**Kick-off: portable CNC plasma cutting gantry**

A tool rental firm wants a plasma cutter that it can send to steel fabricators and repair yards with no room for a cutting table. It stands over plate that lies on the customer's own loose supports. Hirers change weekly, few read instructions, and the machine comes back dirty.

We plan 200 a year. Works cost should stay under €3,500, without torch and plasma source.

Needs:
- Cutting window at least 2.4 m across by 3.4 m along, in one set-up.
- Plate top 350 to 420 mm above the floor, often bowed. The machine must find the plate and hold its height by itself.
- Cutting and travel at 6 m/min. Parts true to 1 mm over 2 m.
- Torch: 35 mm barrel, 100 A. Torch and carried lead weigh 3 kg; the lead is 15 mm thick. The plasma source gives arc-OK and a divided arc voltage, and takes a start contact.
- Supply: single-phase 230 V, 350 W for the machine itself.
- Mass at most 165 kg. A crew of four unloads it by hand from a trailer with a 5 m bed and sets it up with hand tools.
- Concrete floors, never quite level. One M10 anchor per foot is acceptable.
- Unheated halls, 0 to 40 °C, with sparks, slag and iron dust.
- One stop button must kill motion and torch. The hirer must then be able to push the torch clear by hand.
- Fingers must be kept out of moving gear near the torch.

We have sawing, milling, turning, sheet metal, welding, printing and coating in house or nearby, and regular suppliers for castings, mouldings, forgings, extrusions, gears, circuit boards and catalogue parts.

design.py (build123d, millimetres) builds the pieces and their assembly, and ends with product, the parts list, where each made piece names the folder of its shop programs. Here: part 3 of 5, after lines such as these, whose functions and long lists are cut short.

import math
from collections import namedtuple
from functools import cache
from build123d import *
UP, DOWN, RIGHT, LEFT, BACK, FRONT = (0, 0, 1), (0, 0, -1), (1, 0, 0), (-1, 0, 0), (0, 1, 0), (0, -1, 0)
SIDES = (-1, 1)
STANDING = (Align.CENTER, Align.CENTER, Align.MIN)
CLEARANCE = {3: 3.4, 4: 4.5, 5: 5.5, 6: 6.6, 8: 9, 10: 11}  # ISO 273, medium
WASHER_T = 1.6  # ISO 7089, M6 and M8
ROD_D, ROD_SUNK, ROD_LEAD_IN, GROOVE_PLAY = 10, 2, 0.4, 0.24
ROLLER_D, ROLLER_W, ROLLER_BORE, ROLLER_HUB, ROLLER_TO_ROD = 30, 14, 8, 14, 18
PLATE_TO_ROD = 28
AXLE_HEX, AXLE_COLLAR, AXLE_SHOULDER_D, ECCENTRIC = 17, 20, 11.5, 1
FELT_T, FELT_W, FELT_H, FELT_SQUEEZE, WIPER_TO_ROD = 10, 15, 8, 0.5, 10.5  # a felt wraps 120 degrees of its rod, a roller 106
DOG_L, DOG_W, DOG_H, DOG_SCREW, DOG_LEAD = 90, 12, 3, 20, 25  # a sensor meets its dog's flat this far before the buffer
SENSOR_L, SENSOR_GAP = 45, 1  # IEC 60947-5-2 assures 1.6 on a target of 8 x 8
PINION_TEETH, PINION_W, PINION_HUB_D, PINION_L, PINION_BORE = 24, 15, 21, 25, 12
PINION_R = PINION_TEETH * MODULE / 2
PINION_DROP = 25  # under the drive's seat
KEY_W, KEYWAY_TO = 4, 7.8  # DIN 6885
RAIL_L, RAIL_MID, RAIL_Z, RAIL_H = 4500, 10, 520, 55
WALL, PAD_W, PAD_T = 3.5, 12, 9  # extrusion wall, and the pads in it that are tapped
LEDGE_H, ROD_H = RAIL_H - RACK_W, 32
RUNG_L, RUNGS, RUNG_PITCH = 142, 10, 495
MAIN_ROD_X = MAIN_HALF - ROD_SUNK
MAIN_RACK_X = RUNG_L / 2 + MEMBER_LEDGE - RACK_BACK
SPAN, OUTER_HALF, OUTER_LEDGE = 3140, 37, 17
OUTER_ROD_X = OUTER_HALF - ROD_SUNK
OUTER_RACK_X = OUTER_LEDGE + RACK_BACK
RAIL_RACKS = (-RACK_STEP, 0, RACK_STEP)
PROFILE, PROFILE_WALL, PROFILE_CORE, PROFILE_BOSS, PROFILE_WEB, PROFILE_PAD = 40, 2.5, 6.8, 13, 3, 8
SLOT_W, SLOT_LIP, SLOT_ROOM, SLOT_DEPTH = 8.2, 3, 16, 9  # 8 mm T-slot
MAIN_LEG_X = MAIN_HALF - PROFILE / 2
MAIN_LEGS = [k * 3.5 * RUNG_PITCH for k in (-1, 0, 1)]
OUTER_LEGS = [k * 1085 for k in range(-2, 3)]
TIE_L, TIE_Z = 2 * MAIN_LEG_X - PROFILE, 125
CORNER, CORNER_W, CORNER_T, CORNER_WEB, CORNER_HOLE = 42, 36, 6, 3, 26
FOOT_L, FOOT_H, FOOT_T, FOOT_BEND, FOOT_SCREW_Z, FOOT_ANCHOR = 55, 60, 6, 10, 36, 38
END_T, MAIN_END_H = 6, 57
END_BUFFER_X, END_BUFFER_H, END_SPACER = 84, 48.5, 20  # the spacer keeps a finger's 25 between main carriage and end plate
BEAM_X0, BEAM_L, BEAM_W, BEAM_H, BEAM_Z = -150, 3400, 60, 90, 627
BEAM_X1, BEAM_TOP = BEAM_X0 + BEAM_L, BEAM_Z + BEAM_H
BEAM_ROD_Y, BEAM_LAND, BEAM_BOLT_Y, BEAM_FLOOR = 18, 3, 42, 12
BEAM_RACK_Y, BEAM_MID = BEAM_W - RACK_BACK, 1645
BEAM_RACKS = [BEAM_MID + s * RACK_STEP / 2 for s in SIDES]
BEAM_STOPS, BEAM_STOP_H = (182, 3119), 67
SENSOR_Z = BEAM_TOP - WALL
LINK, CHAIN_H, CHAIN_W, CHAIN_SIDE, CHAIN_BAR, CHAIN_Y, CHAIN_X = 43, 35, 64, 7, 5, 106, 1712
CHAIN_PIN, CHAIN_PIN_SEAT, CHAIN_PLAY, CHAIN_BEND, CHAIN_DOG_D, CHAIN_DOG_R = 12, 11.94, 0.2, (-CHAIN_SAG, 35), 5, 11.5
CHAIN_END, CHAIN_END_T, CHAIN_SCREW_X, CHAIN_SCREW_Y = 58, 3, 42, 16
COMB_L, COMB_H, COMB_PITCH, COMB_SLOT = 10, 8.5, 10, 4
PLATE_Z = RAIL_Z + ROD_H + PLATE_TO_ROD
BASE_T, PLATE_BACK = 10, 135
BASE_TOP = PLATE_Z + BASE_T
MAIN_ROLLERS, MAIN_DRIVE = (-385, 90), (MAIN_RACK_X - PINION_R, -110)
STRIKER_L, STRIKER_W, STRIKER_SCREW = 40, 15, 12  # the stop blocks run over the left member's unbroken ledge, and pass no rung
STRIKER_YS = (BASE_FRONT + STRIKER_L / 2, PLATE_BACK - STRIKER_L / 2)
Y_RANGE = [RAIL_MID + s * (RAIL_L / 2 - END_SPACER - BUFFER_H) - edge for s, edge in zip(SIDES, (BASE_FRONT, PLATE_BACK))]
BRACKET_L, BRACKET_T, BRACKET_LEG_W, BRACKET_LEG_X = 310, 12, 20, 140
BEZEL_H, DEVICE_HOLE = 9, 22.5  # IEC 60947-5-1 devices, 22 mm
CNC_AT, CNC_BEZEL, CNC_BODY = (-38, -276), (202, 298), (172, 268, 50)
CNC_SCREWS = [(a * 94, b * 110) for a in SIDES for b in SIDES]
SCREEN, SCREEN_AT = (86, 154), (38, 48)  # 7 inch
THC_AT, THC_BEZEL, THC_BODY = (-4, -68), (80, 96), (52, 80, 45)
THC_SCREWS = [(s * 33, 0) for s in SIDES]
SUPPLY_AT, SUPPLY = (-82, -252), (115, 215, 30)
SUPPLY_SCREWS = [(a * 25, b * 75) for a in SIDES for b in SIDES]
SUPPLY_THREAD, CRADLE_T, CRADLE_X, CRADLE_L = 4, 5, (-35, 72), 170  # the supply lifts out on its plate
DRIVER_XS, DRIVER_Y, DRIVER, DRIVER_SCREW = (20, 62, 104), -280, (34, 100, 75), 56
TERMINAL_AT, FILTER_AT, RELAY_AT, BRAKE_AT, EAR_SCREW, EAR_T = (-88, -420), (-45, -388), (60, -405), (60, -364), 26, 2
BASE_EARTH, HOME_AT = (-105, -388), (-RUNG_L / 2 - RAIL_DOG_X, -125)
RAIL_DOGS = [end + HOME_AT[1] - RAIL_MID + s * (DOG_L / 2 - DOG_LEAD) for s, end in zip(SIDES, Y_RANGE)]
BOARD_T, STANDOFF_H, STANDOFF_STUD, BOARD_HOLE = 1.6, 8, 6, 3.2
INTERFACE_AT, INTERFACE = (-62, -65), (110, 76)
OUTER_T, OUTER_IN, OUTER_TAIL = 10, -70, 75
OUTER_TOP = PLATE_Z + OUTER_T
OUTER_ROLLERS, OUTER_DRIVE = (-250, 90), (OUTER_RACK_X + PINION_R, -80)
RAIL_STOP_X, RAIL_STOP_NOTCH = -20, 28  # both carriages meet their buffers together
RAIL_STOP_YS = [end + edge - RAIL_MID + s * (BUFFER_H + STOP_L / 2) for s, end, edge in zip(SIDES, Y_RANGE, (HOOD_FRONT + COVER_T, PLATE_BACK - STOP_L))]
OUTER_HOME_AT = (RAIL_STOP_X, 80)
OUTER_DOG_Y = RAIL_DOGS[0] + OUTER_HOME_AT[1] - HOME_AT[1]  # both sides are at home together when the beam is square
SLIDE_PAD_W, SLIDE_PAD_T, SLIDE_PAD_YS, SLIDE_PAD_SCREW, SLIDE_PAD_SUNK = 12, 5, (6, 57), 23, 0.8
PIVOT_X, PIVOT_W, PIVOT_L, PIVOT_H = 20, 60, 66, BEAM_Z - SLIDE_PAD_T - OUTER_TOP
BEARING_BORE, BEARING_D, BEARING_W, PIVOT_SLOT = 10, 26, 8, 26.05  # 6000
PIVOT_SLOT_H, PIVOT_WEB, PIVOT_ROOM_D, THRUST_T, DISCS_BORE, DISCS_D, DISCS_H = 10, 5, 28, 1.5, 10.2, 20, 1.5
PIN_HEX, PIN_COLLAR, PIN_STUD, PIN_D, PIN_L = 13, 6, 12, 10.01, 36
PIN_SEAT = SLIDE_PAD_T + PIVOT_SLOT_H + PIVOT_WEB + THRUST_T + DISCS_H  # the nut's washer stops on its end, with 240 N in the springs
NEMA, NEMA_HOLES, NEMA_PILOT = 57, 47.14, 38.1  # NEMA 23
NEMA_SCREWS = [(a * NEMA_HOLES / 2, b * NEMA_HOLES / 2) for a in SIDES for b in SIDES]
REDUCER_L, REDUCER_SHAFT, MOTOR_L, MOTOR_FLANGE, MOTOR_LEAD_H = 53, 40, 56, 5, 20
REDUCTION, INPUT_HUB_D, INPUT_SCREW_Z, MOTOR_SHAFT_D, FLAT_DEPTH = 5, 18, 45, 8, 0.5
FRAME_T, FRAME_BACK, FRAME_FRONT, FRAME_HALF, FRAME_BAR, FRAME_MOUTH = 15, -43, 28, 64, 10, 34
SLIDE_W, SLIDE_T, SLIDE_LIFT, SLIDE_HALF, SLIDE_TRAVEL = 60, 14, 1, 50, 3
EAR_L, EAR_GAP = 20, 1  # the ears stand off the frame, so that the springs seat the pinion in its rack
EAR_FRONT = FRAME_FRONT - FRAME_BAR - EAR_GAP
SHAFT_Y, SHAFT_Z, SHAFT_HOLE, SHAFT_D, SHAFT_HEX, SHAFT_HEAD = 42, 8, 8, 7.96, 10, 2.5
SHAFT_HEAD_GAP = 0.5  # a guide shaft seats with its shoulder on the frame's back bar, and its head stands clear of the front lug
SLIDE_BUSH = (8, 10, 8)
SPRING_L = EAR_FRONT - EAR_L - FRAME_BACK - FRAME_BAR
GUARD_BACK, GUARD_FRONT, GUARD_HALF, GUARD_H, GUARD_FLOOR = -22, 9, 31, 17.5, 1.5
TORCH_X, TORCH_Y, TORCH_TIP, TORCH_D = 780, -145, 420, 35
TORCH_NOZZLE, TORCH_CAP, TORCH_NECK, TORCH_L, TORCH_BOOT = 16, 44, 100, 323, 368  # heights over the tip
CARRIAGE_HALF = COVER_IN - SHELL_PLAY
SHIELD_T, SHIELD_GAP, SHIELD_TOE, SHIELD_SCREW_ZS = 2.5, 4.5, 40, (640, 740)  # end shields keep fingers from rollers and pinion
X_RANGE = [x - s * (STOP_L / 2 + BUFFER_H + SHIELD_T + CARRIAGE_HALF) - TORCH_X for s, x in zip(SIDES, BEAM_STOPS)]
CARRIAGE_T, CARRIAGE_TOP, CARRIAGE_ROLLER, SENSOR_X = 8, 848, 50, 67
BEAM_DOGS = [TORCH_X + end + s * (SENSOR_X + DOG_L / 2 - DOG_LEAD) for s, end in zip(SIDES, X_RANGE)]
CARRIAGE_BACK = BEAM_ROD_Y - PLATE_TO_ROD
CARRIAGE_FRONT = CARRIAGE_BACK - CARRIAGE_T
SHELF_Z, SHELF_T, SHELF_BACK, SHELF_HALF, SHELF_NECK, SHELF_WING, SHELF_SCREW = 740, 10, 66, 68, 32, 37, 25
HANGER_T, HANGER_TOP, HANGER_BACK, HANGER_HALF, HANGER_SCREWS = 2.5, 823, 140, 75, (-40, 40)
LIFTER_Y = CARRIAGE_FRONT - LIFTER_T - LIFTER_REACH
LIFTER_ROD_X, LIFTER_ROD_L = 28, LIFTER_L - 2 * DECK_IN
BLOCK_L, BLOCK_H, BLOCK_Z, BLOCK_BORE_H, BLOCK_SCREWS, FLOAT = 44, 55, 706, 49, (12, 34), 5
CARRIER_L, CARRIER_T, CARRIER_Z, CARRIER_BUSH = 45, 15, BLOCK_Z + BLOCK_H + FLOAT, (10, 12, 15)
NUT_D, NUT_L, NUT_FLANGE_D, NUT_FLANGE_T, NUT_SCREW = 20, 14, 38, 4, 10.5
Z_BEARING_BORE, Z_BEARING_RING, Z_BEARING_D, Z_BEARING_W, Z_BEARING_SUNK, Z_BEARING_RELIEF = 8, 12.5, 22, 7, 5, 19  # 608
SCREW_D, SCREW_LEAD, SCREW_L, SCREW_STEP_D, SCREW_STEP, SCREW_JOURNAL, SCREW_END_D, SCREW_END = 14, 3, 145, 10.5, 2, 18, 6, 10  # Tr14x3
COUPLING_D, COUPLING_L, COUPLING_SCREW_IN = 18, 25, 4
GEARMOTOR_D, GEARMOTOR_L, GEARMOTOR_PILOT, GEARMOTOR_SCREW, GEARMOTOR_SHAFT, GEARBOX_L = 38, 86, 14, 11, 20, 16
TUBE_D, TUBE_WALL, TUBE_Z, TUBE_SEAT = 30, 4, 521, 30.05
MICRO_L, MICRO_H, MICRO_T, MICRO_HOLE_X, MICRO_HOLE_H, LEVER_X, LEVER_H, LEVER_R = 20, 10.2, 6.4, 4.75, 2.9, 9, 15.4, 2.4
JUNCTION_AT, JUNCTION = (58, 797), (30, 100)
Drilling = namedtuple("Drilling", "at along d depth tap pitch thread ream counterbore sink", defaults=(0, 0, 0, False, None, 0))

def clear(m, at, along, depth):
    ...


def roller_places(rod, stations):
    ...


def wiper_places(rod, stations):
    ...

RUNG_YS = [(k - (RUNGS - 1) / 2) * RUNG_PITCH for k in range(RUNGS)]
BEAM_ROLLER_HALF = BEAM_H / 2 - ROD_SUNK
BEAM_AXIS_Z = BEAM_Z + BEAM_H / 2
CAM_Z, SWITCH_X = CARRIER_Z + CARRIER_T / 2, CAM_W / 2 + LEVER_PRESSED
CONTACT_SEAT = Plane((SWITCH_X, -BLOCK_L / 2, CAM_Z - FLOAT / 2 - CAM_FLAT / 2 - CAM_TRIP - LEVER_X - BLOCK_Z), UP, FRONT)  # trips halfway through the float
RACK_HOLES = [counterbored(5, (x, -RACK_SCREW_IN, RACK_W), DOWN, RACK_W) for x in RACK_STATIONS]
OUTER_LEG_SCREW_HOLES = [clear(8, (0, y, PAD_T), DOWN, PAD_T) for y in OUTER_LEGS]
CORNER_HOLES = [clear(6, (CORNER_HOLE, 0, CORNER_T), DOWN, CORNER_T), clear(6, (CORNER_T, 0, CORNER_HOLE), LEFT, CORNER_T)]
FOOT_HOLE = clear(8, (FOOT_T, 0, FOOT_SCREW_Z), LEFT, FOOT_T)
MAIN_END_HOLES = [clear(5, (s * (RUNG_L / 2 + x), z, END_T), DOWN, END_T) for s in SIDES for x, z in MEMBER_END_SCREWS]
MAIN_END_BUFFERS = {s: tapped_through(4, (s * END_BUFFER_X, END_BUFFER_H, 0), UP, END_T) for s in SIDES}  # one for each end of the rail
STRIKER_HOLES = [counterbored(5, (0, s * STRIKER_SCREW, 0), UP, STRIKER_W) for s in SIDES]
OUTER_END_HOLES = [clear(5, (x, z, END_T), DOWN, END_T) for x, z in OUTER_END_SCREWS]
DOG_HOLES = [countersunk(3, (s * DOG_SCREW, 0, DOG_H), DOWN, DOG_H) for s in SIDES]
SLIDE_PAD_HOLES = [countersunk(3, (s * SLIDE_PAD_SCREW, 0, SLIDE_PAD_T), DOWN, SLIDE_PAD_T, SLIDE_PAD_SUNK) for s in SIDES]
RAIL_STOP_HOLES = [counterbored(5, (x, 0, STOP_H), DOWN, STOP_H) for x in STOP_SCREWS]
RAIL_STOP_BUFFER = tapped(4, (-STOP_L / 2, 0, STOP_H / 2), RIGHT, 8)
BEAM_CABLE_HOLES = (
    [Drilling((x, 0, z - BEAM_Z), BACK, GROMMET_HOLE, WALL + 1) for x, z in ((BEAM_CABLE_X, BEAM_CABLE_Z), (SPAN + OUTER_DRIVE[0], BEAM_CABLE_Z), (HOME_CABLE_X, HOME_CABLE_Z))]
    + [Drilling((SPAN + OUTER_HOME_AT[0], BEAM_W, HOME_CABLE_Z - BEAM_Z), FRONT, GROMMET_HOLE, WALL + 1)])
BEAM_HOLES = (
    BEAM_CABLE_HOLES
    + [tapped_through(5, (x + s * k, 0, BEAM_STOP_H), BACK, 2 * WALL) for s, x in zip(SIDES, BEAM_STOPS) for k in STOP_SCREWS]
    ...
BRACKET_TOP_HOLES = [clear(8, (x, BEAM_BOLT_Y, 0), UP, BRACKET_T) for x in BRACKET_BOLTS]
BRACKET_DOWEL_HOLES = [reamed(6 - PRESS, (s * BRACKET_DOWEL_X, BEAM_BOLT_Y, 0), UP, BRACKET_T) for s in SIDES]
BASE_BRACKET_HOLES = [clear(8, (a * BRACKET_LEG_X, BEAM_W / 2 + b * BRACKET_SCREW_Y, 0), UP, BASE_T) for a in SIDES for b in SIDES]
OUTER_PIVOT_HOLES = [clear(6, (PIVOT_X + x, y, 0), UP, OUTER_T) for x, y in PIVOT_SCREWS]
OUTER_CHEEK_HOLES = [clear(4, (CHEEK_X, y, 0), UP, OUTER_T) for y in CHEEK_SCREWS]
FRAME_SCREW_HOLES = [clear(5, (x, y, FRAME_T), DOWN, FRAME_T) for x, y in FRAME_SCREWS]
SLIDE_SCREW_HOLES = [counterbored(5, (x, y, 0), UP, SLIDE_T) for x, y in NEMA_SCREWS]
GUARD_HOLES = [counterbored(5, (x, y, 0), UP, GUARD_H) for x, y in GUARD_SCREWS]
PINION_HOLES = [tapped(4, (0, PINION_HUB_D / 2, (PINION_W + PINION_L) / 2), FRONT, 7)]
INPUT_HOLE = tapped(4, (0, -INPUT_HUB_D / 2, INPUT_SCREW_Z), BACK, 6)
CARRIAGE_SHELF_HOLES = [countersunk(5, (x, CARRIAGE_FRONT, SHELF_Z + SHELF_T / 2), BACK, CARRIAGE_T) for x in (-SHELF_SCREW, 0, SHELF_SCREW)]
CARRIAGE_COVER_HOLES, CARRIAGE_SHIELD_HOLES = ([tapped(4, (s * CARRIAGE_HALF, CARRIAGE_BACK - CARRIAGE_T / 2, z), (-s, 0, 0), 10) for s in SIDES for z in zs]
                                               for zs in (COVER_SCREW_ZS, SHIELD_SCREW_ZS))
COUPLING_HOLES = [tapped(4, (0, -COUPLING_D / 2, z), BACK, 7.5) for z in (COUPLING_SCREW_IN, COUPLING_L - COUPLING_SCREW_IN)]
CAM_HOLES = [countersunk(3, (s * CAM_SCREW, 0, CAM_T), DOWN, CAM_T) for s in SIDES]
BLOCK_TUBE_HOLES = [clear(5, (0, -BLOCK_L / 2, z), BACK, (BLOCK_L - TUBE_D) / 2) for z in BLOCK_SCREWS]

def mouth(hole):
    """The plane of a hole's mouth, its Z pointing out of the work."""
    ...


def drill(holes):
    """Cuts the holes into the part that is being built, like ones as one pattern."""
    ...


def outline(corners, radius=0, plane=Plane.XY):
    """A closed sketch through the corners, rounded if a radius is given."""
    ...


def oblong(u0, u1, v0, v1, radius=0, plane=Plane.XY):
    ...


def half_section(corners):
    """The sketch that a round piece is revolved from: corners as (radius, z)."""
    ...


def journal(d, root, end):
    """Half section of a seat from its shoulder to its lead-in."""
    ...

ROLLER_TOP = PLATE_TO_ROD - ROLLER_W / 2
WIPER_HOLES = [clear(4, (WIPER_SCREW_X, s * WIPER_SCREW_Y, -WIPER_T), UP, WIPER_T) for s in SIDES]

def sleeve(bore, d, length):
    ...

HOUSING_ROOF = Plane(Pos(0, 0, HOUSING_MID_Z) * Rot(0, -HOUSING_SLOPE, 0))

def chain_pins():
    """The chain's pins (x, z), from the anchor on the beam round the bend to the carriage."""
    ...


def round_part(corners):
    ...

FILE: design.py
def make_roller():
    with BuildPart() as roller:
        with BuildSketch(Plane.XZ):
            add(oblong(ROLLER_HUB / 2 + 0.02, ROLLER_D / 2, 0.3, ROLLER_W - 0.3))
            with Locations((ROLLER_TO_ROD + 0.05, ROLLER_W / 2)):
                Circle(ROD_D / 2 + 0.05, mode=Mode.SUBTRACT)
        revolve(axis=Axis.Z)
    return roller.part


def make_bush(bore, d, length):
    return sleeve(bore + 0.03, d, length)


def make_bearing_outer_ring():
    """With its balls and seals."""
    seal, land, rim, w = Z_BEARING_RING / 2 + 0.02, Z_BEARING_RELIEF / 2 - 0.5, Z_BEARING_D / 2, Z_BEARING_W
    return round_part([(seal, 0.3), (land, 0.3), (land, 0), (rim, 0), (rim, w), (land, w), (land, w - 0.3), (seal, w - 0.3)])


def make_disc_springs():
    # the pair is drawn as one ring
    bore, rim = DISCS_BORE / 2, DISCS_D / 2
    return round_part([(bore, 0), (bore + 2, 0), (rim, 0.5), (rim, DISCS_H), (rim - 2, DISCS_H), (bore, DISCS_H - 0.5)])


def make_proximity_switch():
    return round_part([(0, 0), (3.5, 0), (4, 0.5), (4, SENSOR_L - 4), (2.5, SENSOR_L - 4), (2.5, SENSOR_L), (0, SENSOR_L)])


# ======== Bought drives
def make_reducer_case():
    hub = INPUT_HUB_D / 2 + 0.02
    with BuildPart() as case:
        with BuildSketch():
            RectangleRounded(NEMA, NEMA, 4)
        extrude(amount=REDUCER_L)
        with BuildSketch(Plane.XY.offset(12)):
            Rectangle(2 * NEMA, 2 * NEMA)
            Circle(NEMA / 2 - 1, mode=Mode.SUBTRACT)
        extrude(amount=REDUCER_L - 24, mode=Mode.SUBTRACT)
        Cylinder(NEMA_PILOT / 2 - 0.02, 6)
        revolve(half_section([(0, -3), (7.52, -3), (7.52, 14), (21, 14), (21, 30), (hub, 30), (hub, REDUCER_L - 2), (NEMA_PILOT / 2, REDUCER_L - 2),
                              (NEMA_PILOT / 2, REDUCER_L), (0, REDUCER_L)]), Axis.Z, mode=Mode.SUBTRACT)
        with Locations(*NEMA_SCREWS):
            Hole(2.5)
        drill([clear(5, (0, -NEMA / 2, INPUT_SCREW_Z), BACK, NEMA / 2 - hub)])
    return case.part


def make_reducer_output():
    shoulder = PINION_L - PINION_DROP - SLIDE_LIFT - SLIDE_T
    with BuildPart() as carrier:
        revolve(half_section([(0, -REDUCER_SHAFT), *journal(PINION_BORE - 0.01, shoulder, -REDUCER_SHAFT)[::-1], (7.5, shoulder), (7.5, 14.02),
                              (20, 14.02), (20, 22), (0, 22)]), Axis.Z)
        with BuildSketch(Plane.YZ):
            with Locations((0, (shoulder - REDUCER_SHAFT) / 2)):
                SlotOverall(18, KEY_W - 0.02, rotation=90)
        extrude(amount=KEYWAY_TO - 0.3)
    return carrier.part


def make_reducer_input():
    hub, top = INPUT_HUB_D / 2, REDUCER_L - 3
    with BuildPart() as sun:
        revolve(half_section([(0, 22.05), (11, 22.05), (11, 29.98), (hub, 29.98), (hub, top), (4.5, top), (4, top - 0.5), (4, 32), (0, 32)]), Axis.Z)
        drill([INPUT_HOLE])
    return sun.part

def make_stepper_stator():
    with BuildPart() as stator:
        with BuildSketch():
            RectangleRounded(NEMA, NEMA, 4)
        extrude(amount=MOTOR_L)
        with BuildSketch(Plane.XY.offset(MOTOR_FLANGE)):
            with GridLocations(NEMA, NEMA, 2, 2):
                RectangleRounded(21, 21, 5)
        extrude(amount=MOTOR_L, mode=Mode.SUBTRACT)
        Cylinder(NEMA_PILOT / 2 - 0.02, 3.2)
        with Locations((0, NEMA / 2, MOTOR_LEAD_H)):
            Box(16, 8, 9)
        revolve(half_section([(0, -2), (4.02, -2), (4.02, 9), (18.2, 9), (18.2, 47), (4.02, 47), (4.02, 54), (0, 54)]), Axis.Z, mode=Mode.SUBTRACT)
        with Locations(*NEMA_SCREWS):
            Hole(2.65)
    return stator.part


def cut_flat(z0, z1, d=MOTOR_SHAFT_D):
    """The flat that a set screw bears on, toward -Y."""
    extrude(oblong(-5, 5, -6, FLAT_DEPTH - d / 2, plane=Plane.XY.offset(z0)), z1 - z0, mode=Mode.SUBTRACT)


def make_stepper_rotor():
    with BuildPart() as rotor:
        revolve(half_section([(0, -20), (3.5, -20), (4, -19.5), (4, 9.02), (18, 9.02), (18, 46.98), (4, 46.98), (4, 53), (0, 53)]), Axis.Z)
        cut_flat(-20, -4)
    return rotor.part


def make_gearmotor():
    r = GEARMOTOR_D / 2
    with BuildPart() as motor:
        revolve(half_section([(4.02, -5), (GEARMOTOR_PILOT / 2 - 0.02, -5), (GEARMOTOR_PILOT / 2 - 0.02, 0), (r, 0), (r, GEARBOX_L - 2), (r - 1, GEARBOX_L - 1), (r, GEARBOX_L), (r, GEARMOTOR_L - 12),
                              (r - 0.6, GEARMOTOR_L - 11.5), (r, GEARMOTOR_L - 11), (r, GEARMOTOR_L - 5), (r - 2, GEARMOTOR_L - 3), (7, GEARMOTOR_L - 3), (6, GEARMOTOR_L),
                              (0, GEARMOTOR_L), (0, 14), (10, 14), (10, 8), (4.02, 8)]), Axis.Z)
        with GridLocations(2 * GEARMOTOR_SCREW, 2 * GEARMOTOR_SCREW, 2, 2):
            Hole(1.5, 8)
    return motor.part


def make_gearmotor_shaft():
    with BuildPart() as shaft:
        revolve(half_section([(0, 13.98), (9.9, 13.98), (9.9, 8.02), *journal(MOTOR_SHAFT_D - 0.02, 8.02, -GEARMOTOR_SHAFT), (0, -GEARMOTOR_SHAFT)]), Axis.Z)
        cut_flat(-GEARMOTOR_SHAFT, -6)
    return shaft.part


def make_coupling():
    # its helical slit is drawn as three grooves
    with BuildPart() as coupling:
        Cylinder(COUPLING_D / 2, COUPLING_L, align=STANDING)
        chamfer(coupling.edges().filter_by(GeomType.CIRCLE), 0.4)
        Hole(SCREW_END_D / 2)
        with Locations((0, 0, COUPLING_L)):
            Hole(MOTOR_SHAFT_D / 2, COUPLING_L - SCREW_END)
        with BuildSketch(Plane.XZ):
            with Locations((COUPLING_D / 2, COUPLING_L / 2)), GridLocations(0, 2.5, 1, 3):
                Rectangle(6, 0.5)
        revolve(axis=Axis.Z, mode=Mode.SUBTRACT)
        drill(COUPLING_HOLES)
    return coupling.part


def make_lead_screw():
    tip = SCREW_JOURNAL + SCREW_END
    with BuildPart() as screw:
        revolve(half_section([(0, -SCREW_L), *journal(SCREW_D, -SCREW_STEP, -SCREW_L)[::-1], (SCREW_STEP_D / 2, -SCREW_STEP), (SCREW_STEP_D / 2, 0),
                              *journal(Z_BEARING_BORE, 0, SCREW_JOURNAL), *journal(SCREW_END_D - 0.02, SCREW_JOURNAL, tip), (0, tip)]), Axis.Z)
        cut_flat(SCREW_JOURNAL + 1, tip, SCREW_END_D)
    return screw.part


NUT_HOLES = [clear(3, (a * NUT_SCREW, b * NUT_SCREW, NUT_FLANGE_T), DOWN, NUT_FLANGE_T) for a in SIDES for b in SIDES]


def make_lead_nut():
    with BuildPart() as nut:
        revolve(half_section([(SCREW_D / 2, NUT_FLANGE_T), (NUT_FLANGE_D / 2, NUT_FLANGE_T), (NUT_FLANGE_D / 2, 0), *journal(NUT_D - 0.1, 0, -NUT_L), (SCREW_D / 2, -NUT_L)]), Axis.Z)
        drill(NUT_HOLES)
    return nut.part


MICRO_HOLES = [Drilling((s * MICRO_HOLE_X, MICRO_HOLE_H, MICRO_T), DOWN, 2.4, MICRO_T) for s in SIDES]
MICRO_TAG = 3.5


def make_microswitch():
    with BuildPart() as switch:
        extrude(oblong(-MICRO_L / 2, MICRO_L / 2, 0, MICRO_H, 0.5), MICRO_T)
        with Locations((0, -MICRO_TAG / 2, MICRO_T / 2)), GridLocations(8, 0, 3, 1):
            Box(0.6, MICRO_TAG, 3)
        drill(MICRO_HOLES)
    return switch.part


def make_switch_lever():
    """A leaf that ends in a curl, which a cam can pass from either side."""
    curl = [(LEVER_X + LEVER_R * math.sin(a), LEVER_H - LEVER_R * (1 - math.cos(a))) for a in map(math.radians, range(-75, 76, 25))]
    top = [(-9, MICRO_H + 0.3), (-6, MICRO_H + 0.3), *curl]
    with BuildPart() as lever:
        extrude(outline([*top, *[(x, y - 0.3) for x, y in reversed(top)]], plane=Plane.XY.offset(MICRO_T / 2)), 1.8, both=True)
    return lever.part


# ======== Drag chain
CHAIN_IN, CHAIN_LAP, CHEEK_R = CHAIN_W / 2 - CHAIN_SIDE, CHAIN_W / 2 - CHAIN_SIDE / 2, CHAIN_H / 2 - 0.5
CHAIN_END_HOLES = [clear(5, (-CHAIN_SCREW_X, s * CHAIN_SCREW_Y, CHAIN_END_T), DOWN, CHAIN_END_T) for s in SIDES]


def add_cheeks(pin, web, swing=None):
    """Both side plates from a web to a pin: the inner halves, which hold the pin and a stop dog, or the outer halves, with a slot over the dog's swing."""
    y0, y1 = (CHAIN_LAP, CHAIN_W / 2) if swing else (CHAIN_IN, CHAIN_LAP - CHAIN_PLAY)
    for side in SIDES:
        with BuildSketch(Plane.XZ.offset(side * y0)) as cheek:
            add(oblong(*sorted((pin[0], web)), pin[1] - CHEEK_R, pin[1] + CHEEK_R))
            with Locations(pin):
                Circle(CHEEK_R)
                Circle((CHAIN_PIN + CHAIN_PLAY if swing else CHAIN_PIN_SEAT) / 2, mode=Mode.SUBTRACT)
                if swing:
                    SlotArc(Edge.make_circle(CHAIN_DOG_R, Plane.XY, *swing), CHAIN_DOG_D + CHAIN_PLAY / 2, mode=Mode.SUBTRACT)
        extrude(cheek.sketch, y1 - y0, dir=(0, -side, 0))
        if not swing:
            with Locations(Plane((pin[0] + CHAIN_DOG_R, -side * y1, pin[1]), z_dir=(0, -side, 0))):
                Cylinder(CHAIN_DOG_D / 2, CHAIN_SIDE / 2 - 0.5, align=STANDING)


def add_webs(x0, x1, z0, z1):
    for side in SIDES:
        extrude(oblong(x0, x1, z0, z1, plane=Plane.XZ.offset(side * CHAIN_W / 2)), CHAIN_SIDE + CHAIN_PLAY, dir=(0, side, 0))


def make_chain_link():
    web = CHEEK_R + 0.5
    with BuildPart() as link:
        with BuildSketch(Plane.XZ):
            with Locations((LINK / 2, 0)), GridLocations(0, CHAIN_H - CHAIN_BAR, 1, 2):
                RectangleRounded(18, CHAIN_BAR, 1)
        extrude(amount=CHAIN_IN - CHAIN_PLAY, both=True)
        add_webs(web, LINK - web, -CHEEK_R, CHEEK_R)
        add_cheeks((0, 0), web, swing=(-CHAIN_BEND[1], 0))
        add_cheeks((LINK, 0), LINK - web)
    return link.part


def make_chain_pin():
    return round_part([(0, 0), *journal(CHAIN_PIN, 0, -CHAIN_SIDE), (0, -CHAIN_SIDE)])


def chain_end(height, swing=None):
    web = -CHEEK_R - 0.5
    with BuildPart() as end:
        extrude(oblong(-CHAIN_END, web, -CHAIN_W / 2, CHAIN_W / 2), CHAIN_END_T)
        extrude(oblong(-CHAIN_END, COMB_L - CHAIN_END, -CHAIN_IN - 3, CHAIN_IN + 3), COMB_H)
        with BuildSketch():  # the comb that the cables are tied to; the ties are not drawn
            with Locations((-CHAIN_END, 0)), GridLocations(0, COMB_PITCH, 1, 5):
                SlotOverall(2 * COMB_L - COMB_SLOT, COMB_SLOT)
        extrude(amount=COMB_H, mode=Mode.SUBTRACT)
        add_webs(web - 8, web, 0, height + CHEEK_R)
        add_cheeks((0, height), web, swing)
        drill(CHAIN_END_HOLES)
    return end.part


def make_chain_anchor():
    return chain_end(CHAIN_H / 2)


def make_chain_head():
    """The pivoting end link on the carriage."""
    return chain_end(chain_pins()[-1][1] - HANGER_TOP, swing=(180 - CHAIN_BEND[1], 180 + CHAIN_BEND[1]))


# ======== Torch
def make_torch_body():
    return round_part([(0, TORCH_CAP), (13, TORCH_CAP), (15, TORCH_CAP + 3), (15, TORCH_NECK - 3), (TORCH_D / 2, TORCH_NECK), (TORCH_D / 2, TORCH_L), (0, TORCH_L)])


def make_torch_cap():
    return round_part([(0, TORCH_NOZZLE), (8, TORCH_NOZZLE), (12, TORCH_NOZZLE + 7), (12, TORCH_CAP), (0, TORCH_CAP)])


def make_torch_nozzle():
    return round_part([(0.7, 0), (3, 0), (7, 8), (7, TORCH_NOZZLE), (0.7, TORCH_NOZZLE)])


def make_torch_boot():
    return round_part([(0, TORCH_L), (16, TORCH_L), (15, TORCH_L + 20), (10, TORCH_BOOT), (0, TORCH_BOOT)])


# ======== Bought electrics
def panel_unit(bezel, case, screws):
    with BuildPart() as unit:
        with BuildSketch():
            RectangleRounded(*bezel, 5)
        extrude(amount=BEZEL_H)
        chamfer(unit.edges().group_by(Axis.Z)[-1], 1)
        with BuildSketch():
            RectangleRounded(*case[:2], 2)
        extrude(amount=-case[2])
        with Locations(*screws):
            Hole(2, BEZEL_H - 1)
    return unit.part


def make_controller():
    return panel_unit(CNC_BEZEL, CNC_BODY, CNC_SCREWS)


def make_controller_keypad():
    with BuildPart() as keypad:
        with BuildSketch(Plane.XY.offset(BEZEL_H)):
            RectangleRounded(CNC_BEZEL[0] - 6, CNC_BEZEL[1] - 6, 3)
            with Locations(SCREEN_AT):
                Rectangle(*SCREEN, mode=Mode.SUBTRACT)
            with Locations((-78, 122)):  # USB-A socket
                Rectangle(6, 13, mode=Mode.SUBTRACT)
        extrude(amount=1)
        with BuildSketch(Plane.XY.offset(BEZEL_H + 1)):  # function, process, number and jog keys
            for at, rows, columns in (((-22, SCREEN_AT[1]), 1, 8), ((-66, 35), 2, 6), ((42, -90), 5, 4), ((-58, -90), 3, 3)):
                with Locations(at), GridLocations(20, 20, rows, columns):
                    RectangleRounded(14, 15, 2)
        extrude(amount=0.8)
    return keypad.part


def make_controller_screen():
    with BuildPart() as screen:
        with Locations((*SCREEN_AT, BEZEL_H)):
            Box(*SCREEN, 0.6, align=STANDING)
    return screen.part


def make_height_controller():
    return panel_unit(THC_BEZEL, THC_BODY, THC_SCREWS)


def make_height_keypad():
    with BuildPart() as keypad:
        with BuildSketch(Plane.XY.offset(BEZEL_H)):
            RectangleRounded(THC_BEZEL[0] - 6, THC_BEZEL[1] - 6, 3)
            with Locations((20, 0)), GridLocations(0, 40, 1, 2):  # set and true arc voltage
                Rectangle(16, 32, mode=Mode.SUBTRACT)
        extrude(amount=1)
        with BuildSketch(Plane.XY.offset(BEZEL_H + 1)):
            with Locations((-14, 0)), GridLocations(18, 20, 2, 4):
                RectangleRounded(12, 14, 2)
        extrude(amount=0.8)
    return keypad.part


DEVICE_DEPTH = 40


def device_barrel():
    """Half section of a 22 mm panel device, from its terminals up to its bezel."""
    return [(0, -DEVICE_DEPTH), (10, -DEVICE_DEPTH), (10, -14), (11, -14), (11, 0), (14.5, 0)]


def make_stop_button():
    with BuildPart() as button:
        revolve(half_section([*device_barrel(), (14.5, 10), (9, 10), (9, 17), (20, 17), (20, 30), (0, 30)]), Axis.Z)
        fillet(button.edges().filter_by(GeomType.CIRCLE).sort_by(Axis.Z)[-1], 6)
    return button.part


def make_main_switch():
    with BuildPart() as switch:
        revolve(half_section([*device_barrel(), (14.5, 7), (12, 10), (0, 10)]), Axis.Z)
        with BuildSketch(Plane.XY.offset(10)):
            SlotOverall(23, 8, rotation=45)
        extrude(amount=13)
    return switch.part


def make_release_button():
    return round_part([*device_barrel(), (14.5, 8), (13, 10), (10.5, 10), (10.5, 13), (0, 13)])


def make_start_button():
    with BuildPart() as button:
        revolve(half_section([*device_barrel(), (14.5, 7), (12, 7), (12, 14), (0, 14)]), Axis.Z)
        fillet(button.edges().filter_by(GeomType.CIRCLE).sort_by(Axis.Z)[-1], 3)
    return button.part


def make_power_supply():
    w, length, h = SUPPLY
    with BuildPart() as supply:
        Box(w, length, h, align=STANDING)
        with Locations((0, -length / 2, h)):  # terminal strip
            Box(w, 30, 24, mode=Mode.SUBTRACT)
        with Locations((0, 8 - length / 2, h - 12)), GridLocations(10, 0, 10, 1):
            Box(1.5, 14, 6, align=STANDING)
        with Locations((15, 55, h)):  # fan
            Hole(28, 2)
        with Locations(*SUPPLY_SCREWS):
            Hole(2, SUPPLY_THREAD)
    return supply.part


def make_stepper_driver():
    w, length, h = DRIVER
    with BuildPart() as driver:
        Box(w, length, h - 10, align=STANDING)
        Box(w, 2 * DRIVER_SCREW + 10, EAR_T, align=STANDING)
        with Locations((0, 0, h - 10)), GridLocations(0, 48, 1, 2):  # signal and power plugs
            Box(12, 42, 10, align=STANDING)
        with Locations((w / 2, 0, 6)), GridLocations(0, 8, 1, 11):  # cooling fins
            Box(14, 5, h, align=STANDING, mode=Mode.SUBTRACT)
        with GridLocations(0, 2 * DRIVER_SCREW, 1, 2):
            Hole(CLEARANCE[4] / 2)
    return driver.part


EARED_H = 32


def eared_case(w):
    """A chassis-mounted case with two ears and two groups of terminals on top."""
    with BuildPart() as case:
        with BuildSketch():
            RectangleRounded(2 * EAR_SCREW - 12, w, 2)
        extrude(amount=EARED_H - 5)
        with BuildSketch():
            SlotCenterToCenter(2 * EAR_SCREW, 11)
        extrude(amount=EAR_T)
        with Locations((0, 0, EARED_H - 5)), GridLocations(24, 0, 2, 1):
            Box(10, w - 4, 5, align=STANDING)
        with GridLocations(2 * EAR_SCREW, 0, 2, 1):
            Hole(CLEARANCE[4] / 2)
    return case.part


def make_fused_terminal():
    return eared_case(22)


def make_mains_filter():
    return eared_case(34)


def make_stop_relay():
    return eared_case(32)


def make_brake_clamp():
    return eared_case(26)


PLUG_H, SOCKET_H, SOCKET_DEPTH = 52, 8, 12


def make_round_socket():
    return round_part([(0, -SOCKET_DEPTH), (6, -SOCKET_DEPTH), (6, -8), (8, -8), (8, 0), (9.5, 0), (9.5, 2), (8, 2), (8, SOCKET_H), (0, SOCKET_H)])


def make_round_plug():
    return round_part([(0, SOCKET_H), (8, SOCKET_H), (8, 3), (9.5, 3), (9.5, 14), (8, 15), (8, 34), (6, 38), (5, PLUG_H), (0, PLUG_H)])


def make_cable_plug(d, length):
    """The plug at the free end of a lead; the lead enters at the origin."""
    return round_part([(0, 0), (0.2 * d, 0), (0.25 * d, 0.3 * length), (d / 2, 0.5 * length), (d / 2, 0.85 * length), (0.42 * d, 0.85 * length), (0.42 * d, length), (0, length)])


# ======== Assembly: where each copy sits, on which body, and when it goes in
places, bodies = {}, {"frame": []}
joins, joints, stops, loops, couples, springs, bends, cables = [], [], [], [], [], [], [], []


class Bench:
    """One assembly, built up step by step."""

    def __init__(self, body):
        self.body, self.steps = body, []

    def copy(self, piece, spot, body=None):
        places.setdefault(piece, []).append(spot)
        name = f"{piece}-{len(places[piece])}"
        bodies.setdefault(body or self.body, []).append(name)
        return name

    def put(self, piece, spots, way=UP, travel=60, body=None):
        """Copies of a piece, each coming from the given side of its own frame."""
        spots = spots if isinstance(spots, list) else [spots]
        names, sides = [self.copy(piece, spot, body) for spot in spots], {}
        for name, spot in zip(names, spots):
            sides.setdefault(turned(spot, way), []).append(name)
        self.steps += [{"put": batch, "from": side, "travel": travel} for side, batch in sides.items()]
        return names

    def unit(self, parts, spot, way=UP, travel=80):
        """The parts of one bought unit, {piece: body}, which go in together."""
        names = [self.copy(piece, spot, body) for piece, body in parts.items()]
        self.steps.append({"put": names, "from": turned(spot, way), "travel": travel})
        return names

    def along(self, piece, spot, body):
        """One more part of the bought unit that has just been put in."""
        self.steps[-1]["put"].append(self.copy(piece, spot, body))
        return self.steps[-1]["put"][-1]

    def snap_on(self, piece, spot, body=None):
        """A link whose side plates are sprung open over the stop dogs of the one before."""
        self.steps.append({"put": [self.copy(piece, spot, body)], "in_place": "opened"})

    def screws(self, piece, frame, holes, over=0, body=None):
        """A screw in each hole, its head on the counterbore's floor or on what lies over the mouth."""
        sunk = [h.counterbore[1] if h.counterbore else 0 for h in holes]
        seats = [frame * Location(mouth(h)) * Pos(0, 0, over - depth) for h, depth in zip(holes, sunk)]
        return self.put(piece, seats, travel=int(piece.rpartition("x")[2]) + 4 + max(sunk), body=body)

    def group(self, name, bench, way, travel):
        self.steps += [{"group": name, "steps": bench.steps}, {"put": ["@" + name], "from": way, "travel": travel}]


def point(frame, *local):
    return tuple(round(v, 3) + 0 for v in (frame * Pos(*local)).position)


def turned(frame, way):
    return tuple(round(v, 5) + 0 for v in (frame * Pos(*way)).position - frame.position)


def facing(at, z_dir, x_dir=None):
    return Location(Plane(origin=at, x_dir=x_dir, z_dir=z_dir))


def join(names, other, kind):
    joins.extend([name, other, kind] for name in names)


def slide_joint(name, on, moves, at, axis, travel, meets=(), **more):
    joints.append({"name": name, "type": "slide", "on": on, "moves": moves, "at": at, "axis": axis, "range": travel, **more})
    stops.extend({"joint": name, "at": end, "between": pair} for end, pair in zip(travel, meets))


def spin_joint(name, on, frame):
    joints.append({"name": name, "type": "hinge", "on": on, "moves": name, "at": point(frame, 0, 0, 0), "axis": turned(frame, UP)})


def screw_corners(bench, spots, hole, screw="Cap screw M6x16"):
    bench.put(screw, [spot * Location(mouth(CORNER_HOLES[hole])) for spot in spots], travel=CORNER + 16)


def hang_corners(bench, spots, **screw):
    """Corner brackets, screwed to their first member while a straight driver still reaches them."""
    bench.put("Corner bracket", spots, way=(1, 0, 1), travel=30)
    screw_corners(bench, spots, 1, **screw)


def stand_leg(bench, piece, leg, knee=None):
    aside, foot = Bench("frame"), leg * Pos(PROFILE / 2, 0)
    name, = aside.put(piece, leg)
    aside.put("Slot nut M8", foot * facing((-SLOT_LIP, 0, FOOT_SCREW_Z), RIGHT, UP), way=LEFT)
    aside.put("Foot", foot, way=RIGHT)
    aside.put("Washer M8", foot * Location(mouth(FOOT_HOLE)))
    aside.screws("Cap screw M8x16", foot, [FOOT_HOLE], over=WASHER_T)
    if knee is not None:
        aside.put("Slot nut M6", knee * facing((-SLOT_LIP, 0, CORNER_HOLE), RIGHT, UP), way=RIGHT, travel=RAIL_Z)
        hang_corners(aside, [knee], screw="Cap screw M6x12")
    bench.group(f"{name} with foot", aside, UP, 60)


def fit_racks(bench, spots):
    racks = bench.put("Rack", spots)
    bench.put("Cap screw M5x20", [spot * Location(mouth(h)) * Pos(0, 0, -h.counterbore[1]) for spot in spots for h in RACK_HOLES], travel=30)
    return racks


def fit_rods(bench, piece, spots, length, guides):
    # A wicking adhesive is run in along the groove's lips once a rod is in, where a rail maker would roll them shut
    joins.extend([rod, guide, "glue"] for rod, guide in zip(bench.put(piece, spots, travel=length + 20), guides))


def fit_dogs(bench, spots):
    for dog in spots:
        bench.put("Limit dog", dog)
        bench.screws("Countersunk screw M3x12", dog, DOG_HOLES)


def fit_stop(bench, spot, joint, end, striker):
    bench.put("Rail stop", spot)
    bench.screws("Cap screw M5x20", spot, RAIL_STOP_HOLES)
    stops.append({"joint": joint, "at": end, "between": [striker, *bench.put("Buffer", spot * Location(mouth(RAIL_STOP_BUFFER)))]})


def build_rails(bench):
    main_legs = [Pos(s * MAIN_LEG_X, RAIL_MID + y) * Rot(0, 0, 90 - 90 * s) for y in MAIN_LEGS for s in SIDES]
    outer_legs = [Pos(SPAN, RAIL_MID + y) for y in OUTER_LEGS]
    knees = [leg * facing((-PROFILE / 2, 0, TIE_Z + PROFILE / 2), UP, LEFT) for leg in main_legs]
    for leg, knee in zip(main_legs, knees):
        stand_leg(bench, "Main leg", leg, knee)
    for leg in outer_legs:
        stand_leg(bench, "Outboard leg", leg)
    bench.put("Leg tie", [facing((0, RAIL_MID + y, TIE_Z), RIGHT, BACK) for y in MAIN_LEGS], way=RIGHT)
    screw_corners(bench, knees, 0)

    rail, outboard = Pos(0, RAIL_MID, RAIL_Z), Pos(SPAN, RAIL_MID, RAIL_Z)
    rungs = [rail * Pos(0, y, PROFILE / 2) * Rot(0, 0, 180 * (y > 0)) for y in RUNG_YS]
    gussets = {s: [rung * facing((s * way * RUNG_L / 2, PROFILE / 2, 0), BACK, (-s * way, 0, 0))
                   for rung, way in zip(rungs, (-1 if y > 0 else 1 for y in RUNG_YS))] for s in SIDES}
    for s in SIDES:
        side = Bench("frame")
        name, = side.put("Side member", rail * Rot(0, 0, 90 - 90 * s) * Pos(RUNG_L / 2, 0))
        hang_corners(side, gussets[s])
        bench.group(f"{name} with brackets", side, UP, 60)
    bench.put("Rung", [rung * Rot(0, 90, 0) for rung in rungs], way=LEFT)
    screw_corners(bench, gussets[-1] + gussets[1], 0)
    bench.put("Outboard rail", outboard)
    bench.screws("Cap screw M8x25", outboard, OUTER_LEG_SCREW_HOLES)
    heads = ([leg * facing((0, s * PROFILE / 2, RAIL_Z), DOWN, (0, s, 0)) for leg in main_legs for s in SIDES]
             + [leg * facing((0, -PROFILE / 2, RAIL_Z), DOWN, FRONT) for leg in outer_legs])
    hang_corners(bench, heads)
    screw_corners(bench, heads, 0)

    fit_rods(bench, "Rail rod", [base * facing((s * x, 0, ROD_H), FRONT) for base, x in ((rail, MAIN_ROD_X), (outboard, OUTER_ROD_X)) for s in SIDES],
             RAIL_L, ["Side member-1", "Side member-2", "Outboard rail-1", "Outboard rail-1"])
    fit_racks(bench, [base * Pos(x, y, LEDGE_H) * Rot(0, 0, turn) for base, x, turn in ((rail, MAIN_RACK_X, 90), (outboard, OUTER_RACK_X, -90)) for y in RAIL_RACKS])
    fit_dogs(bench, [spot * Rot(0, 0, 90) for spot in [rail * Pos(HOME_AT[0], y, LEDGE_H) for y in RAIL_DOGS] + [outboard * Pos(RAIL_STOP_X, OUTER_DOG_Y, RAIL_H)]])


def close_rails(bench):
    for s, y, end, striker in zip(SIDES, RAIL_STOP_YS, Y_RANGE, ("Stop block-1", "Stop block-2")):
        main, outboard = (facing((x, RAIL_MID + s * RAIL_L / 2, RAIL_Z), (0, s, 0), (-s, 0, 0)) for x in (0, SPAN))
        bench.put("Main end plate", main)
        bench.screws("Cap screw M5x16", main, MAIN_END_HOLES)
        seat = main * Location(mouth(MAIN_END_BUFFERS[s]))
        bench.put("Buffer spacer", seat)
        stops.append({"joint": "y", "at": end, "between": [striker, *bench.put("Buffer", seat * Pos(0, 0, END_SPACER))]})
        bench.put("Outboard end plate", outboard)
        bench.screws("Cap screw M5x16", outboard, OUTER_END_HOLES)
        fit_stop(bench, Pos(SPAN + RAIL_STOP_X, RAIL_MID + y, RAIL_Z + RAIL_H) * Rot(0, 0, 90 * s), "y", end, "Outboard plate-1")


def fit_rollers(bench, plate, rod_x, stations, t, axis, rods):
    """Four rollers under a plate: on fixed axles along one rod, on eccentric axles along the other."""
    axles = [plate * Pos(x, y) * Rot(0, 0, 90) for x, y in roller_places(rod_x, stations)]
    seats = [spot * Pos(ECCENTRIC * (k > 1), 0, -ROLLER_TOP - ROLLER_W) for k, spot in enumerate(axles)]
    bench.put("Fixed axle", axles[:2], way=DOWN)
    bench.put("Eccentric axle", axles[2:], way=DOWN)
    bench.put("Washer M8", [spot * Pos(0, 0, t) for spot in axles])
    bench.put("Locknut M8", [spot * Pos(0, 0, t + WASHER_T) for spot in axles])
    for k, seat in enumerate(seats):
        name = f"roller {len(places.get('Roller', [])) + 1}"
        _, roller = bench.unit({"Roller hub": None, "Roller": name}, seat, way=DOWN)
        spin_joint(name, bench.body, seat * Pos(0, 0, ROLLER_W / 2))
        couples.append({"follows": name, "drive": axis, "friction": True, "between": [roller, rods[k > 1]]})
    bench.put("Locknut M8", [seat * Rot(180, 0, 0) for seat in seats])


def fit_wipers(bench, plate, rod_x, stations):
    for s, x, y in wiper_places(rod_x, stations):
        spot = plate * Pos(x, y) * Rot(0, 0, 90 - 90 * s)
        holder, = bench.put("Wiper holder", spot, way=DOWN)
        bench.screws("Button screw M4x8", spot, WIPER_HOLES)
        join(bench.put("Wiper felt", spot * facing((-WIPER_TO_ROD, -FELT_T / 2, -PLATE_TO_ROD), BACK, RIGHT), way=LEFT, travel=20), holder, "glue")


def fit_guard(bench, under_plate):
    guard = under_plate * Pos(0, 0, -GUARD_H)
    bench.put("Pinion guard", guard, way=DOWN)
    bench.screws("Cap screw M5x20", guard, GUARD_HOLES)


def fit_sensor(bench, tip, nut_h):
    bench.put("Limit sensor", tip)
    bench.put("Sensor nut", tip * Pos(0, 0, nut_h))


def fit_drive(bench, name, seat, axis, travel_way, rack, tooth_gap, motor_turn):
    """Stepper, reducer and pinion on their sprung slide, built aside and lowered into mesh."""
    slide, pinion, rotor = (f"{name} {part}" for part in ("mesh", "pinion", "rotor"))
    across = Vector(turned(seat, BACK))
    clocking = Rot(0, 0, math.degrees((Vector(tooth_gap) - seat.position).dot(across) / PINION_R) % (360 / PINION_TEETH))
    under, top = seat * Pos(0, 0, SLIDE_LIFT), seat * Pos(0, 0, SLIDE_LIFT + SLIDE_T)
    gear, motor = seat * Pos(0, 0, -PINION_DROP) * clocking, top * Pos(0, 0, REDUCER_L) * Rot(0, 0, motor_turn)
    shafts = [seat * facing((0, s * SHAFT_Y, SHAFT_Z), RIGHT, BACK) for s in SIDES]
    ear = EAR_FRONT - EAR_L
    drive = Bench(bench.body)
    block, = drive.put("Motor slide", under, body=slide)
    join(drive.put("Slide bush", [shaft * Pos(0, 0, EAR_FRONT - SLIDE_BUSH[2]) for shaft in shafts], body=slide)
         + drive.put("Slide bush", [shaft * Pos(0, 0, ear) for shaft in shafts], way=DOWN, body=slide), block, "press")
    _, sun = drive.unit({"Reducer case": slide, "Reducer input": rotor}, top)
    output = drive.along("Reducer output", top * clocking, pinion)
    drive.screws("Cap screw M5x16", under, SLIDE_SCREW_HOLES, body=slide)
    wheel, = drive.put("Pinion", gear, way=DOWN, body=pinion)
    drive.screws("Set screw M4x5", gear, PINION_HOLES, over=5 - (PINION_HUB_D - PINION_BORE) / 2, body=pinion)
    drive.put("Stepper stator", motor, body=slide)
    drive.along("Stepper rotor", top * Pos(0, 0, REDUCER_L), rotor)
    drive.put("Cap screw M5x16", [motor * Pos(x, y, MOTOR_FLANGE) for x, y in NEMA_SCREWS], body=slide)
    drive.put("Set screw M4x5", top * facing((0, FLAT_DEPTH - MOTOR_SHAFT_D / 2 - 5, INPUT_SCREW_Z), FRONT), body=rotor)
    frame, = drive.put("Drive frame", seat, way=DOWN)
    coils = drive.put("Mesh spring", [shaft * Pos(0, 0, ear - SPRING_L) for shaft in shafts], way=FRONT)  # their own force holds them until the shafts are in
    drive.put("Guide shaft", [shaft * Pos(0, 0, FRAME_FRONT + SHAFT_HEAD_GAP) for shaft in shafts], travel=80)
    bench.group(f"{name} drive", drive, UP, 80)
    bench.screws("Cap screw M5x25", seat, FRAME_SCREW_HOLES)
    slide_joint(slide, bench.body, slide, point(seat, 0, 0, SHAFT_Z), turned(seat, LEFT), [0, SLIDE_TRAVEL], [[wheel, rack], [block, frame]])
    spin_joint(pinion, slide, top)
    spin_joint(rotor, slide, motor)
    springs.extend({"copy": coil, "from": [bench.body, point(shaft, 0, 0, ear - SPRING_L)], "to": [slide, point(shaft, 0, 0, ear)]} for coil, shaft in zip(coils, shafts))
    couples.append({"follows": pinion, "drive": axis, "ratio": -math.degrees(across.dot(Vector(travel_way)) / PINION_R), "between": [wheel, rack]})
    couples.append({"follows": rotor, "drive": pinion, "ratio": REDUCTION, "between": [sun, output], "unit": True})


BASE, OUTBOARD, CARRIAGE, LIFTER = Pos(0, 0, PLATE_Z), Pos(SPAN, 0, PLATE_Z), Pos(TORCH_X, 0), Pos(TORCH_X, LIFTER_Y)
PANEL = Location(HOUSING_ROOF)
INTERFACE_SEAT = Pos(*INTERFACE_AT, BASE_TOP + STANDOFF_H)
JUNCTION_SEAT = CARRIAGE * facing((JUNCTION_AT[0], CARRIAGE_FRONT - STANDOFF_H, JUNCTION_AT[1]), FRONT, RIGHT)


def build_main_carriage():
    bench = Bench("gantry")
    plate, = bench.put("Base plate", BASE)
    join(bench.put("Dowel 6x20", [BASE * Pos(s * BRACKET_LEG_X, BEAM_W / 2) for s in SIDES]), plate, "press")
    fit_rollers(bench, BASE, MAIN_ROD_X, MAIN_ROLLERS, BASE_T, "y", ["Rail rod-1", "Rail rod-2"])
    fit_wipers(bench, BASE, MAIN_ROD_X, MAIN_ROLLERS)
    fit_guard(bench, BASE * Pos(*MAIN_DRIVE))
    for block in [BASE * Pos(-END_BUFFER_X, y, -STRIKER_W) for y in STRIKER_YS]:
        bench.put("Stop block", block, way=DOWN)
        bench.screws("Cap screw M5x16", block, STRIKER_HOLES)
    tip = RAIL_Z + LEDGE_H + DOG_H + SENSOR_GAP
    fit_sensor(bench, Pos(*HOME_AT, tip), BASE_TOP - tip)
    return bench


def build_outboard_carriage():
    bench = Bench("gantry")
    bench.put("Outboard plate", OUTBOARD)
    fit_rollers(bench, OUTBOARD, OUTER_ROD_X, OUTER_ROLLERS, OUTER_T, "y", ["Rail rod-3", "Rail rod-4"])
    fit_wipers(bench, OUTBOARD, OUTER_ROD_X, OUTER_ROLLERS)
    fit_guard(bench, OUTBOARD * Pos(*OUTER_DRIVE) * Rot(0, 0, 180))
    bench.put("Outboard cheek", Pos(SPAN, 0))
    bench.screws("Button screw M4x16", OUTBOARD, OUTER_CHEEK_HOLES)
    tip = RAIL_Z + RAIL_H + DOG_H + SENSOR_GAP
    fit_sensor(bench, Pos(SPAN, 0) * Pos(*OUTER_HOME_AT, tip), OUTER_TOP - tip)
    return bench


def build_torch_carriage():
    bench = Bench("carriage")
    bench.put("Carriage plate", CARRIAGE)
    plate = CARRIAGE * facing((0, CARRIAGE_BACK, BEAM_AXIS_Z), FRONT, DOWN)
    fit_rollers(bench, plate, BEAM_ROLLER_HALF, (-CARRIAGE_ROLLER, CARRIAGE_ROLLER), CARRIAGE_T, "x", ["Beam rod-2", "Beam rod-1"])
    bench.put("Motor shelf", CARRIAGE * Pos(0, 0, SHELF_Z), way=BACK)
    bench.screws("Countersunk screw M5x20", CARRIAGE, CARRIAGE_SHELF_HOLES)
    for s in SIDES:
        tip, end = -DOG_H - SENSOR_GAP, Bench("carriage")
        fit_sensor(bench, CARRIAGE * facing((s * SENSOR_X, tip, SENSOR_Z), FRONT, UP), tip - CARRIAGE_FRONT)
        shield, = end.put("End shield", CARRIAGE * Pos(s * (CARRIAGE_HALF + SHIELD_T / 2) - SHIELD_T / 2, 0))
        felts = [CARRIAGE * facing((s * CARRIAGE_HALF, BEAM_ROD_Y, BEAM_AXIS_Z + k * BEAM_ROLLER_HALF), (-s, 0, 0), (0, 0, k)) for k in SIDES]
        join(end.put("Wiper felt", felts, travel=20), shield, "glue")
        bench.group(f"{shield} with wipers", end, (s, 0, 0), 30)
    bench.screws("Button screw M4x8", CARRIAGE, CARRIAGE_SHIELD_HOLES, over=SHIELD_T)
    return bench

def build_gantry():
    bench, beam = Bench("gantry"), Pos(0, 0, BEAM_Z)
    bench.put("Beam", beam)
    fit_rods(bench, "Beam rod", [facing((BEAM_X0 + BEAM_L / 2, BEAM_ROD_Y, BEAM_AXIS_Z + s * BEAM_ROLLER_HALF), RIGHT) for s in SIDES], BEAM_L, ["Beam-1"] * 2)
    fit_racks(bench, [Pos(x, BEAM_RACK_Y, BEAM_TOP + BEAM_LAND) * Rot(0, 0, 180) for x in BEAM_RACKS])
    fit_dogs(bench, [facing((x, 0, SENSOR_Z), FRONT, RIGHT) for x in BEAM_DOGS])
    bench.group("torch carriage", build_torch_carriage(), LEFT, TORCH_X - BEAM_X0 + 100)
    for s, x, end, shield in zip(SIDES, BEAM_STOPS, X_RANGE, ("End shield-1", "End shield-2")):
        fit_stop(bench, beam * facing((x, 0, BEAM_STOP_H), FRONT, (s, 0, 0)), "x", end, shield)
    join(bench.put("Beam grommet", [beam * Location(mouth(h)) * Pos(0, 0, -WALL) for h in BEAM_CABLE_HOLES]), "Beam-1", "snap")
    left, right = (beam * facing((x, 0, 0), RIGHT, BACK) for x in (BEAM_X0 - END_T, BEAM_X1))
    bench.put("Beam end plate", left, way=DOWN)
    bench.put("Beam end plate", right)
    bench.screws("Cap screw M5x16", beam, [h for h in BEAM_HOLES if h.along in (LEFT, RIGHT)], over=END_T)

    bracket, top = Bench("gantry"), beam * Pos(0, 0, -BRACKET_T)
    bridge, = bracket.put("Bracket top", top)
    join(bracket.put("Bracket leg", [Pos(s * BRACKET_LEG_X, BEAM_W / 2, BASE_TOP) for s in SIDES], way=DOWN), bridge, "weld")  # MIG fillets
    join(bracket.put("Dowel 6x20", [top * Pos(*h.at) for h in BRACKET_DOWEL_HOLES]), bridge, "press")
    bench.group("beam bracket", bracket, DOWN, 40)
    bench.screws("Cap screw M8x25", top, BRACKET_TOP_HOLES)

    # The pivot lets the outboard carriage yaw a little and float along the beam; both count as one body
    pivot, block = beam * Pos(SPAN + PIVOT_X, BEAM_BOLT_Y), Pos(SPAN + PIVOT_X, 0, OUTER_TOP)
    stud, seat = Bench("gantry"), Bench("gantry")
    pin, = stud.put("Pivot pin", pivot)
    join(stud.put("Pivot bearing", pivot * Pos(0, 0, -PIN_COLLAR - BEARING_W), way=DOWN), pin, "press")
    bench.group("pivot pin", stud, DOWN, 30)
    seat.put("Pivot block", block)
    for pad in [block * Pos(0, y, PIVOT_H) for y in SLIDE_PAD_YS]:
        seat.put("Slide pad", pad)
        seat.screws("Countersunk screw M3x12", pad, SLIDE_PAD_HOLES, over=-SLIDE_PAD_SUNK)
    bench.group("pivot", seat, DOWN, 50)
    bench.put("Thrust washer", pivot * Pos(0, 0, DISCS_H - PIN_SEAT), way=DOWN)
    bench.put("Disc springs", pivot * Pos(0, 0, -PIN_SEAT), way=DOWN)
    bench.put("Washer M8", pivot * Pos(0, 0, -PIN_SEAT - WASHER_T), way=DOWN)
    bench.put("Locknut M8", pivot * Pos(0, 0, -PIN_SEAT - WASHER_T) * Rot(180, 0, 0))

    bench.group("main carriage", build_main_carriage(), DOWN, 60)
    bench.screws("Cap screw M8x25", BASE, BASE_BRACKET_HOLES)
    bench.group("outboard carriage", build_outboard_carriage(), DOWN, 180)
    bench.screws("Button screw M6x20", OUTBOARD, OUTER_PIVOT_HOLES)
    return bench


def fit_microswitch(bench, seat, striker, body):
    _, lever = bench.unit({"Microswitch": body, "Switch lever": body}, seat, travel=20)
    bench.screws("Cap screw M2x10", seat, MICRO_HOLES, body=body)
    bends.append([lever, striker])


BLOCK, CARRIER = LIFTER * Pos(0, 0, BLOCK_Z), LIFTER * Pos(0, 0, CARRIER_Z)


def build_torch_block():
    bench = Bench("torch")
    block, = bench.put("Torch block", BLOCK)
    join(bench.put("Ball bushing", [BLOCK * Pos(s * LIFTER_ROD_X, 0) for s in SIDES], travel=BLOCK_H + 10), block, "glue")  # retaining compound
    bench.put("Lifter tube", LIFTER * Pos(0, 0, TUBE_Z), way=DOWN)
    bench.screws("Button screw M5x12", BLOCK, BLOCK_TUBE_HOLES)
    fit_microswitch(bench, BLOCK * Location(CONTACT_SEAT), "Limit cam-1", "torch")  # its lever rests on the ramp, and is drawn 0.3 into it
    return bench


def build_nut_block():
    bench = Bench("lifter")
    block, = bench.put("Nut block", CARRIER)
    join(bench.put("Block bush", [CARRIER * Pos(s * LIFTER_ROD_X, 0) for s in SIDES]), block, "press")
    for cam in [LIFTER * facing((0, s * CARRIER_L / 2, CAM_Z), (0, s, 0), RIGHT) for s in SIDES]:
        bench.put("Limit cam", cam)
        bench.screws("Countersunk screw M3x16", cam, CAM_HOLES)
    return bench
